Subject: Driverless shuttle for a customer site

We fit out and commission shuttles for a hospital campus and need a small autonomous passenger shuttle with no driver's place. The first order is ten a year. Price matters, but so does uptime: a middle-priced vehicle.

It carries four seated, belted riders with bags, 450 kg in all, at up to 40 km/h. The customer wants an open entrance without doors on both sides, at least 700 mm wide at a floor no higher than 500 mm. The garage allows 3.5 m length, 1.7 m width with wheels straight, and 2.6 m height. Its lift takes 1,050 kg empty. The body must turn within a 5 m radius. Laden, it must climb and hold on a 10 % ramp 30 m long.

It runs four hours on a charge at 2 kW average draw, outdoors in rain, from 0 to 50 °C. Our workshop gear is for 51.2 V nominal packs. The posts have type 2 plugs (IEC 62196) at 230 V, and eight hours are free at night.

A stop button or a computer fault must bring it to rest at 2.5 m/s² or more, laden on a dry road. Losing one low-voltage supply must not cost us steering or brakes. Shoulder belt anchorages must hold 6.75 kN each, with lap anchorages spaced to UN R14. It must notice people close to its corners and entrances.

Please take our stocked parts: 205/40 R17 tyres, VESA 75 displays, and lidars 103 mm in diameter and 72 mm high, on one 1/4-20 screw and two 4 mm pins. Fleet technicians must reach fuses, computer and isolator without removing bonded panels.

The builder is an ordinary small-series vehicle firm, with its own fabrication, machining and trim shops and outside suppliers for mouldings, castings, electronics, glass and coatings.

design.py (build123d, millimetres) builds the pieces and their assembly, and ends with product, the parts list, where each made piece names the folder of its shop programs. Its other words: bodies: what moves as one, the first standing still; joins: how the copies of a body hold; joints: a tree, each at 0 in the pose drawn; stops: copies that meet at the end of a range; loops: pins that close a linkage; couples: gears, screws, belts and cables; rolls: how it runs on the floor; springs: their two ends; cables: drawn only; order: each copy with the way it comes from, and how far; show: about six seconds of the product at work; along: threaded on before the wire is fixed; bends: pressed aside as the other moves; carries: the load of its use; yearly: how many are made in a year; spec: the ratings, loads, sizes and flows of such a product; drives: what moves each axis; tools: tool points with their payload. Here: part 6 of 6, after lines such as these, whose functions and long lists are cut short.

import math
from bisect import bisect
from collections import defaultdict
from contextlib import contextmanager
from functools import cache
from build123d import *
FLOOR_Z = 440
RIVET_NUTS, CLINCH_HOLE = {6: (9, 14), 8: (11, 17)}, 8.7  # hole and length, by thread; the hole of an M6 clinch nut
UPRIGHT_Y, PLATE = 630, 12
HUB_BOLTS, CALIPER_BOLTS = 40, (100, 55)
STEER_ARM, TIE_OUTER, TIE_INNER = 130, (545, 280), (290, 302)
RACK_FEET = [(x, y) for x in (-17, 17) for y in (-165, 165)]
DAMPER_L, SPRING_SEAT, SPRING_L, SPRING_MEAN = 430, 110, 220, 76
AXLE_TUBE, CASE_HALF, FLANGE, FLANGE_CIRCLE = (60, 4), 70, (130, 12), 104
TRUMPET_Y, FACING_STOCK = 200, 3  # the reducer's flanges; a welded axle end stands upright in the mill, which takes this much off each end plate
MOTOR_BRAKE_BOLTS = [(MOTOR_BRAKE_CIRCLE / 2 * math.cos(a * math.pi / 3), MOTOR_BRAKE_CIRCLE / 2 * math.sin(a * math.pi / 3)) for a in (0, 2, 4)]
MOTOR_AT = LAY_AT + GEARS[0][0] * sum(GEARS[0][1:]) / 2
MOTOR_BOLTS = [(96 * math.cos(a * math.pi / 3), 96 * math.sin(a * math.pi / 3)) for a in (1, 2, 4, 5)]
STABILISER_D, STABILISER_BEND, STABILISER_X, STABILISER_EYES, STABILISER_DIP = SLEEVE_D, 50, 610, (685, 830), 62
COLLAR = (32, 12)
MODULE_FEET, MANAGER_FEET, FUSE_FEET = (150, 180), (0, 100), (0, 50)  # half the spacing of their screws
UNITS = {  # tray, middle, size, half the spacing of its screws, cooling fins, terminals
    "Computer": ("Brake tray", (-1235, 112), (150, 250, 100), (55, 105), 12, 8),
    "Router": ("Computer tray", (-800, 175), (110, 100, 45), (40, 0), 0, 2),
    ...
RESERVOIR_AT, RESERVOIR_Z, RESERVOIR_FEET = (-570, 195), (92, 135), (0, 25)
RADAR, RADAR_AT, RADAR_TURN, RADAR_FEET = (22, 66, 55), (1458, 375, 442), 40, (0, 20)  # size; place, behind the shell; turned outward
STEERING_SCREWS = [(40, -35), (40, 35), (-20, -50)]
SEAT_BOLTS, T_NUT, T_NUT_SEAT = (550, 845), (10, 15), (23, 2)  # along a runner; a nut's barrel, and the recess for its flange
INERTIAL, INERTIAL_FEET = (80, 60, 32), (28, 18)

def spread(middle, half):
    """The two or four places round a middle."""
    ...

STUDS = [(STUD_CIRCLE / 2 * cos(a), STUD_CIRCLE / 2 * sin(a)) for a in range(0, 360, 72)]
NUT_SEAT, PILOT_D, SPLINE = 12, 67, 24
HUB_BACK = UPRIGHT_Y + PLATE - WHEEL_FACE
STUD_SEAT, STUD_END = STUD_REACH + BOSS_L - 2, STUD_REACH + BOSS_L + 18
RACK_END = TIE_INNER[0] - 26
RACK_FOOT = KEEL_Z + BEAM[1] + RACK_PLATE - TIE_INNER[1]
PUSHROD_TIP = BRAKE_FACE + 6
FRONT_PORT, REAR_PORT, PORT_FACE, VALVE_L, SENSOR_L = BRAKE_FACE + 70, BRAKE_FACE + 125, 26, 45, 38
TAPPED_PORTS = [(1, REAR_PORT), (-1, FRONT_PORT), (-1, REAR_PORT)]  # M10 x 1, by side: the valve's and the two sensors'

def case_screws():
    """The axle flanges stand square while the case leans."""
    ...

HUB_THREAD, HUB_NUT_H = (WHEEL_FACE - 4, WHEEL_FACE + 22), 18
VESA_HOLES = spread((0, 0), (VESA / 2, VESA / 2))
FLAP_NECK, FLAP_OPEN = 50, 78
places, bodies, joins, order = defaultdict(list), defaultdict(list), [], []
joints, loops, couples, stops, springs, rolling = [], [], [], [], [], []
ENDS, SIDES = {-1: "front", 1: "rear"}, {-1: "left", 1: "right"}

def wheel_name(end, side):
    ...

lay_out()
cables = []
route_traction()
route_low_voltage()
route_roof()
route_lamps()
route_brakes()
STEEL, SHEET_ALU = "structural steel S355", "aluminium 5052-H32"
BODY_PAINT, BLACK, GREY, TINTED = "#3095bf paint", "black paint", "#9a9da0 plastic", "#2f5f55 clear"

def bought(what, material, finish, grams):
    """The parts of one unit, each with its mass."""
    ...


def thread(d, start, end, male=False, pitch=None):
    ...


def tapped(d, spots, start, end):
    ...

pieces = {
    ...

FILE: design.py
    **bought("floating brake caliper 38 with pads and 12 V parking brake motor with CAN driver, 600 N m", "aluminium A356", "dark grey paint", {"Rear caliper": 2400}),
    **bought("flanged polyurethane bush 18 x 32 x 20", "TPU", "black plastic", {"Bush": 18}),
    **bought("bush sleeve 12 x 18 x 49.6", "steel", "zinc steel", {"Bush sleeve": 55}),
    **bought("press-in suspension ball joint 40, hardened stud with 1:8 taper and M14 x 1.5", "steel", "zinc steel", {"Ball socket": 250, "Ball stud": 150}),
    **bought("prevailing torque flange nut M14 x 1.5, class 10", "steel", "zinc steel", {"Stud nut": 28}),
    **bought("tie rod with inner and outer ball joints", "steel", "blackened steel", {"Tie rod": 680, "Inner ball": 110, "Tie rod stud": 150}),
    **bought("steering rack and pinion, 47 mm a turn", "aluminium A356", "aluminium", {"Rack housing": 1600}),
    **bought("steering rack and pinion, 47 mm a turn", "steel", "steel", {"Rack": 1750, "Pinion": 190}),
    **bought("steering rack bellows 44", "rubber", "black plastic", {"Bellows": 55}),
    **bought("ear clip 50", "stainless steel 304", "steel", {"Bellows clip": 10}),
    **bought("double steering universal joint with pinch clamp and sliding spline", "steel", "zinc steel", {"Universal joint": 600}),
    **bought("steering unit 12 V 400 W: brushless motor with encoder, driver with two supply inputs and 16:1 worm gearbox", "aluminium A380", "aluminium",
             {"Steering housing": 2400, "Steering stator": 1300, "Steering rotor": 900, "Worm wheel": 700}),
    **bought("front coil-over damper 430 with bump stop and end stops", "steel", BLACK, {"Front damper": 1700, "Front damper rod": 800}),
    **bought("rear coil-over damper 430 with bump stop and end stops", "steel", BLACK, {"Rear damper": 1700, "Rear damper rod": 800}),
    **bought("front coil-over damper 430 with bump stop and end stops", "foam", "#d8c070 plastic", {"Front bump stop": 35}),
    **bought("rear coil-over damper 430 with bump stop and end stops", "foam", "#d8c070 plastic", {"Rear bump stop": 30}),
    **bought("spring collar M60 x 2", "aluminium 6061-T6", "aluminium", {"Spring collar": 90}),
    **bought("electric cylinder 12 V 400 W, 3 kN, 5 mm ball screw, servo motor with encoder, driver with two supply inputs, CAN, pressure loop and stop input", "aluminium 6061-T6", "aluminium", {"Brake actuator": 2900, "Pushrod": 330}),
    **bought("tandem brake master cylinder 19", "aluminium A356", "aluminium", {"Master cylinder": 380, "Master piston": 60}),
    **bought("remote two-chamber brake fluid reservoir on its stand", "PP", "white plastic", {"Brake reservoir": 260}),
    **bought("brake proportioning valve M10 x 1, knee 15 bar, slope 0.25", "steel", "zinc steel", {"Proportioning valve": 110}),
    **bought("brake pressure sensor 100 bar, M10 x 1, 5 V", "stainless steel 304", "steel", {"Pressure sensor": 45}),
    **bought("spring-applied brake 45 N m, 12 V 55 W to release on two windings, either of which keeps it released, sealed, with hand release", "steel", "zinc steel", {"Motor brake": 8200, "Friction disc": 500}),
    **bought("transaxle reducer 11.4:1 with differential", "aluminium A356", "aluminium", {"Gear case": 4900, "Gear cover": 3900}),
    **bought("transaxle reducer 11.4:1 with differential", "steel", "steel",
             {"Differential": 5300, "Layshaft": 2200, "Input pinion": 650, "Side gear": 440, "Differential bearing": 190, "Layshaft bearing": 105, "Input bearing": 130}),
    **bought("splined half shaft 28 x 706 with M20 x 1.5 end", "steel", "steel", {"Half shaft": 3260}),
    **bought("prevailing torque hub nut M20 x 1.5, class 10", "steel", "zinc steel", {"Hub nut": 75}),
    **bought("traction motor 48 V 7.5 kW, 24 N m rated and 70 N m peak, with encoder", "aluminium A356", "aluminium", {"Motor housing": 4700}),
    **bought("traction motor 48 V 7.5 kW, 24 N m rated and 70 N m peak, with encoder", "steel", "steel", {"Motor stator": 13000, "Motor rotor": 7400, "Motor bearing": 130}),
    **bought("LiFePO4 battery module 12.8 V 200 Ah with cell taps, thermistors and terminal caps", SHEET_ALU, "aluminium", {"Battery module": 21000}),
    **bought("battery management and protection unit 16S 250 A", "aluminium 6061-T6", "aluminium", {"Battery manager": 1500}),
    **bought("fuse 300 A 80 V in its holder", "PA6", "black plastic", {"Pack fuse": 350}),
    **bought("fanless driving computer 12 V 150 W with Ethernet switch, two supply inputs and watchdog output", "aluminium 6061-T6", "dark grey paint", {"Computer": 4500}),
    **bought("mobile router 12 V 8 W", "aluminium 6061-T6", "dark grey paint", {"Router": 450}),
    **bought("auxiliary battery 12 V 35 Ah, sealed lead", "ABS", "black plastic", {"Auxiliary battery": 10500}),
    **bought("fuse box 12 V 125 A, twelve ways, with minus bar and CAN junction", "PA6", "black plastic", {"Fuse box": 500}),
    **bought("fuse box 12 V 125 A, six ways, with minus bar and CAN junction", "PA6", "black plastic", {"Backup fuse box": 300}),
    **bought("ideal-diode battery separator 12 V 100 A", "aluminium 6061-T6", "aluminium", {"Battery separator": 200}),
    **bought("battery terminal fuse 100 A 58 V on its post clamp", "PA6", "#c0281e plastic", {"Terminal fuse": 60}),
    **bought("battery master switch 12 V 125 A with key knob and auxiliary contact", "PA6", "#c0281e plastic", {"Master switch": 220}),
    **bought("split cable entry seal 84 x 26, five leads", "rubber EPDM", "black rubber", {"Lead seal": 18}),
    **bought("short-range radar 77 GHz, 150 degrees, 12 V 3 W, CAN", "PA6", "black plastic", {"Radar": 110}),
    **bought("two-channel safety relay 12 V with two supply inputs, watchdog and inhibit inputs, two instant 6 A outputs and two delayed, one from each supply", "PA6", "#e0b81e plastic", {"Safety relay": 300}),
    **bought("traction inverter 48 V 450 A with CAN", "aluminium 6061-T6", "aluminium", {"Inverter": 6800}),
    **bought("battery isolator switch 60 V 400 A", "PA6", "#c0281e plastic", {"Isolator": 450}),
    **bought("fuse holder 58 V with 50 A and 30 A fuses and minus bar", "PA6", "black plastic", {"Branch fuses": 220}),
    **bought("main contactor 48 V 400 A with precharge, 12 V coil", "PA6", "black plastic", {"Contactor": 600}),
    **bought("on-board charger 230 V to 58 V, 2 kW, with CAN, pilot and drive-inhibit contact", "aluminium 6061-T6", "aluminium", {"Charger": 4200}),
    **bought("DC converter 48 V to 13.8 V, 1 kW, with current limit and enable input", "aluminium 6061-T6", "aluminium", {"Converter": 2000}),
    **bought("charging inlet IEC 62196 type 2", "PA6", "black plastic", {"Charge inlet": 260}),
    **bought("goose-neck torque hinge with push-push catch", "PA6", "black plastic", {"Hinge foot": 20, "Hinge neck": 25}),
    **bought("toughened side window 4 mm, left rear", "glass", TINTED, {"Side window A": 5980}),
    **bought("toughened side window 4 mm, right rear", "glass", TINTED, {"Side window B": 5980}),
    **bought("laminated windscreen 4 mm", "glass", TINTED, {"Windscreen": 8240}),
    **bought("tinted brow glass 4 mm", "glass", "#1c2226 plastic", {"Brow pane": 5040}),
    **{name: spec for hand in "AB" for name, spec in {
        **bought(f"LED headlamp 210, 12 V 25 W, hand {hand}", "PC", "clear", {f"Headlamp lens {hand}": 170}),
        **bought(f"LED headlamp 210, 12 V 25 W, hand {hand}", "PC", "chrome", {f"Headlamp bowl {hand}": 900}),
        **bought(f"LED running lamp 88, 12 V 5 W, hand {hand}", "PC", "#55585c plastic", {f"Small lamp {hand}": 230}),
        **bought(f"LED running lamp 88, 12 V 5 W, hand {hand}", "PC", "#3f78e0 plastic", {f"Small lamp lens {hand}": 20}),
        **bought(f"LED indicator strip 12 V 8 W, hand {hand}", "PC", "#cf9a68 plastic", {f"Light strip {hand}": 170})}.items()},
    **bought("LED tail and brake lamp 12 V 10 W", "PC", "#a01818 plastic", {"Tail lamp": 450}),
    **bought("LED side marker lamp 12 V 2 W", "PC", "#ff9a2a plastic", {"Marker lamp": 25}),
    **bought("LED ceiling lamp 12 V 12 W", "PC", "white plastic", {"Ceiling lamp": 450}),
    **bought("16-beam lidar 12 V 8 W", "aluminium 6061-T6", "aluminium", {"Lidar": 800}),
    **bought("16-beam lidar 12 V 8 W", "PC", "#1c2c48 plastic", {"Lidar window": 30}),
    **bought("socket screw 1/4-20 x 1/2", "steel", "steel", {"Lidar screw": 6}),
    **bought("wide-angle GMSL camera 12 V 2 W", "aluminium 6061-T6", BLACK, {"Camera": 60}),
    **bought("foam glazing tape 76 x 3, adhesive on both faces", "foam", "black rubber", {"Roof tape": 60}),
    **bought("acrylic foam bonding tape 22 x 2", "foam", "black rubber", {"Hoop tape": 65, "Roof end tape": 20, "Spine tape": 290}),
    **bought("acrylic foam glazing tape 3 thick, cut to shape", "foam", "black rubber", {"Window tape A": 135, "Window tape B": 135, "Lap tape A": 120, "Lap tape B": 120}),
    **bought("acrylic foam bonding tape 10 x 5", "foam", "black rubber", {"Eave tape": 75}),
    **bought("GNSS receiver 12 V 3 W with two antenna inputs and Ethernet", "aluminium 6061-T6", "dark grey paint", {"GNSS receiver": 250}),
    **bought("GNSS antenna 120", "ABS", "white plastic", {"Antenna": 300}),
    **bought("inertial measuring unit 12 V 2 W", "aluminium 6061-T6", "orange paint", {"Inertial unit": 220}),
    **bought("sensor hub 12 V 10 W, Ethernet and GMSL", "aluminium 6061-T6", "dark grey paint", {"Sensor hub": 500}),
    **bought("display 14 inch 12 V 15 W, VESA 75", "ABS", "black plastic", {"Screen": 1300}),
    **bought("touch display 8 inch 12 V 6 W", "ABS", "black plastic", {"Touch panel": 450}),
    **bought("emergency stop button 40 in its box, two contacts", "PC", "#e0b81e plastic", {"Stop box": 110}),
    **bought("emergency stop button 40 in its box, two contacts", "PC", "#c0281e plastic", {"Stop button": 20}),
    **bought("captive hatch screw M6 with key", "steel", "blackened steel", {"Hatch latch": 30}),
    **bought("emergency locking seat belt retractor", "steel", "zinc steel", {"Retractor": 600}),
    **bought("three-point seat belt webbing with tongue and end plate", "fabric", "black plastic", {"Seat belt": 300}),
    **bought("seat belt buckle on webbing", "PA6", "black plastic", {"Buckle": 260}),
}

for hand in "AB":
    pieces[f"Corner pillar {hand}"]["inside"] = GREY
STUD_THREAD = [thread(14, (0, 0, STUD_SEAT), (0, 0, STUD_END), True, 1.5)]
COLLAR_Z = SPRING_SEAT + SPRING_L
THREADS = {
    "Hub carrier": tapped(12, spread((0, 0), (HUB_BOLTS, HUB_BOLTS)), HUB_BACK, HUB_BACK + PLATE),
    "Hub": [thread(12, (x, y, 2), (x, y, NUT_SEAT + 19), True, 1.5) for x, y in STUDS],
    "Wheel nut": [thread(12, (0, 0, 0), (0, 0, 22), pitch=1.5)],
    **dict.fromkeys(("Front caliper", "Rear caliper"), tapped(10, spread((CALIPER_BOLTS[0], 0), (0, CALIPER_BOLTS[1])), HUB_BACK, HUB_BACK + PLATE)),
    **dict.fromkeys(("Ball stud", "Tie rod stud"), STUD_THREAD),
    "Inner ball": [thread(14, (0, 0, TIE_INNER[0] - RACK_END), (0, 0, TIE_INNER[0] - RACK_END + 16), True, 1.5)],
    "Rack": [thread(14, (0, way * RACK_END, 0), (0, way * (RACK_END - 20), 0), pitch=1.5) for way in (1, -1)],
    "Rack housing": tapped(8, RACK_FEET, RACK_FOOT, RACK_FOOT + 17),
    "Steering housing": tapped(6, STEERING_SCREWS, 0, 13),
    **dict.fromkeys(("Front damper rod", "Rear damper rod"), [thread(60, (0, 0, COLLAR_Z - 10), (0, 0, COLLAR_Z + 10), True, 2)]),
    "Spring collar": [thread(60, (0, 0, 0), (0, 0, 10), pitch=2)],
    "Half shaft": [thread(20, *[(0, 0, z) for z in HUB_THREAD], True, 1.5)],
    "Hub nut": [thread(20, (0, 0, 0), (0, 0, HUB_NUT_H), pitch=1.5)],
    "Tee nut": tapped(8, [(0, 0)], 0, -T_NUT[1]),
    "Stud nut": [thread(14, (0, 0, 0), (0, 0, 14), pitch=1.5)],
    "Master cylinder": [thread(10, (way * PORT_FACE, 0, z), (way * 14, 0, z), pitch=1) for way, z in TAPPED_PORTS],
    **dict.fromkeys(("Proportioning valve", "Pressure sensor"), [thread(10, (0, 0, 0), (0, 0, -10), True, 1)]),
    "Brake reservoir": tapped(6, spread((0, 0), RESERVOIR_FEET), 0, 13),
    "Gear case": tapped(10, case_screws(), TRUMPET_Y, TRUMPET_Y - 20) + tapped(8, [(MOTOR_AT + x, y) for x, y in MOTOR_BOLTS], CASE_HALF, CASE_HALF - 16),
    "Gear cover": tapped(10, case_screws(), -TRUMPET_Y, 20 - TRUMPET_Y) + tapped(8, [(MOTOR_AT + x, y) for x, y in MOTOR_BRAKE_BOLTS], -CASE_HALF, 16 - CASE_HALF),
    **{name: tapped(6, spread((0, 0), half), 0, 13) for name, (_, _, _, half, *_) in UNITS.items()},
    **{name: [thread(d, (0, 0, 0), (0, 0, -8), True, 1.5)] for name, d in (("Gland M12", 12), ("Pack plug M12", 12), ("Pack plug M20", 20))},
    **{f"Rivet nut M{d}": tapped(d, [(0, 0)], 0, -length) for d, (_, length) in RIVET_NUTS.items()},
    "Shaft collar": [thread(6, (COLLAR[0] / 2, 0, COLLAR[1] / 2), (STABILISER_D / 2, 0, COLLAR[1] / 2))],
    "Pack vent": [thread(12, (0, 0, 0), (0, 0, -8), True, 1.5)],
    "Pushrod": [thread(8, (0, 0, PUSHROD_TIP), (0, 0, PUSHROD_TIP + 12), True)],
    "Master piston": [thread(8, (0, 0, 0), (0, 0, 15))],
    "Battery module": tapped(8, spread((0, 0), MODULE_FEET), 0, 20),
    "Battery manager": tapped(6, spread((0, 0), MANAGER_FEET), 0, 13),
    "Radar": tapped(6, spread((0, 0), RADAR_FEET), 0, 13),
    "Inertial unit": tapped(6, spread((0, 0), INERTIAL_FEET), 0, 13),
    "Pack fuse": tapped(6, spread((0, 0), FUSE_FEET), 0, 13),
    "Lidar": [thread(6.35, (0, 0, 0), (0, 0, 9), pitch=1.27)],
    "Lidar screw": [thread(6.35, (0, 0, 0), (0, 0, -12), True, 1.27)],
    "Screen": tapped(4, VESA_HOLES, 0, 9),
    "Hatch latch": [thread(6, (0, 0, 0), (0, 0, -9), True)],
}
for name, threads in THREADS.items():
    pieces[name] = {**pieces[name], "threads": threads}


def front_lift(angle):
    return {f"front {hand} suspension": angle for hand in SIDES.values()}


product = {
    "name": "Autonomous passenger shuttle",
    "yearly": 10,
    "pieces": pieces,
    "bodies": dict(bodies),
    # Where no tape is drawn, glue on the body is an elastic polyurethane bead, whose thickness isn't drawn; a tyre's press is its bead and its air
    # A rivet nut's crimp is the bulb that is drawn up behind the wall
    "joins": joins,
    # Hinges and balls inside the suspension's loops state no range: the stops of the dampers and of the rack limit them
    "joints": joints,
    "loops": loops,
    "couples": couples,
    "stops": stops,
    "springs": springs,
    "rolls": {"along": [-1, 0, 0], "wheels": rolling, "driven_by": wheel_name(1, -1)},
    "bends": [[f"Bellows-{k}", f"Tie rod-{k}"] for k in (1, 2)],
    "drives": [
        # Rated torque lasts to 30 km/h and peak torque to 16; above that the inverter weakens the field, and it holds the pack's current to 250 A.
        {"joint": "differential", "by": ["Motor stator-1", "Motor rotor-1"], "rated": 260, "peak": 750, "speed": 2120, "brake": True},
        {"joint": "steering", "by": ["Steering stator-1", "Steering rotor-1"], "rated": 24, "peak": 32, "speed": 380},
        {"joint": "brake", "by": ["Brake actuator-1", "Pushrod-1"], "rated": 2000, "peak": 3000, "speed": 100},
    ],
    # Rails: 51.2 V 250 A from the pack, through its 300 A fuse, the manager, the isolator and the contactor to the inverter and the traction motor. The charger (35 A, fuse 50 A)
    # and the converter (22 A, fuse 30 A) hang on the branch fuses, ahead of the contactor. The charger's earth, the converter's minus and each fuse box's minus bar have a stud on the frame.
    # Main rail: 13.8 V 70 A from the converter, which limits its own current, through the fuse box (inlet 100 A): steering unit 40 A, brake cylinder 35 A, computer 30 A (228 W, 19 A at 12 V),
    # safety relay with contactor coil and one winding of the motor brake 10 A, separator 50 A. The separator charges the backup rail, and lets nothing flow back.
    # Backup rail: 12 V from the auxiliary battery, through the 100 A fuse on its post, the master switch and the backup fuse box: steering unit 40 A, brake cylinder 35 A, computer 30 A,
    # safety relay with the motor brake's other winding 10 A, parking brakes 20 A, body controller 15 A. The first four draw on either rail through their own diodes; if one rail fails, the computer steers and brakes
    # to a halt on the other. The master switch's second contact enables the converter, so with the key off both rails are dead, and the charger still reaches the pack.
    # The motor's encoder goes to the inverter; steering unit, brake cylinder and parking motors hold their own drivers, and take CAN with their supply. Both pressure sensors go to the
    # brake cylinder's driver. Each module's cell taps and thermistors go to the manager, which tells inverter and charger by CAN.
    # The body controller switches the lamps, each group behind its own fuse, and feeds the rear radars by way of the inverter's plug. The computer feeds router, displays,
    # front radars and the sensor hub, which serves lidars, roof and door cameras, the inertial unit and the GNSS receiver with its two antennas.
    # A stop button, a plug in the inlet or the end of the computer's watchdog pulses opens the safety relay, while the steering stays powered. At once it drops the contactor and opens the
    # brake cylinder's stop input, at which its driver brakes to 30 bar, 850 N.
    # The driver limits service braking to 45 bar, 1280 N. After 8 s, at rest, the delayed outputs cut both windings of the motor brake; after 10 s the driver has the parking motors clamp, and backs off.
    # If both windings fail on the move, the motor brake gives 510 N m at the axle, for which the rear tyres need a friction of 0.42 empty. Alone it holds a 12 % grade laden.
    "cables": cables,
    "order": order,
    "show": [
        {"move": {"differential": -360}, "seconds": 1.2},
        {"move": {"differential": -560, "steering": 420, **front_lift(1.8)}, "seconds": 0.8},
        {"move": {"differential": -720, "steering": 0, **front_lift(0)}, "seconds": 0.7},
        {"move": {"differential": -880, "steering": -420, **front_lift(1.8)}, "seconds": 0.7},
        {"move": {"differential": -1040, "steering": 0, **front_lift(0)}, "seconds": 0.7},
        {"move": {"differential": -1140, **front_lift(6)}, "seconds": 0.5},
        {"move": {"differential": -1240, **front_lift(0), "rear suspension": 6}, "seconds": 0.5},
        {"move": {"differential": -1300, "rear suspension": 0, "brake": 25}, "seconds": 0.6},
        {"move": {"flap": FLAP_OPEN}, "seconds": 0.6},
    ],
    "carries": [{"on": ["Seat board-1"], "newtons": 2200}, {"on": ["Seat board-2"], "newtons": 2200}, {"on": ["Floor-1"], "newtons": 1500}],
    "tools": [{"on": "Floor mat-1", "at": [0, 0, FLOOR_Z], "payload_kg": 450}],
    "spec": {"size": [3150, 1515, 2310], "grams": 850000, "volts": 51.2, "watts": 2000, "run_hours": 4, "use": "vehicle, outdoor", "celsius": [0, 50]},
}
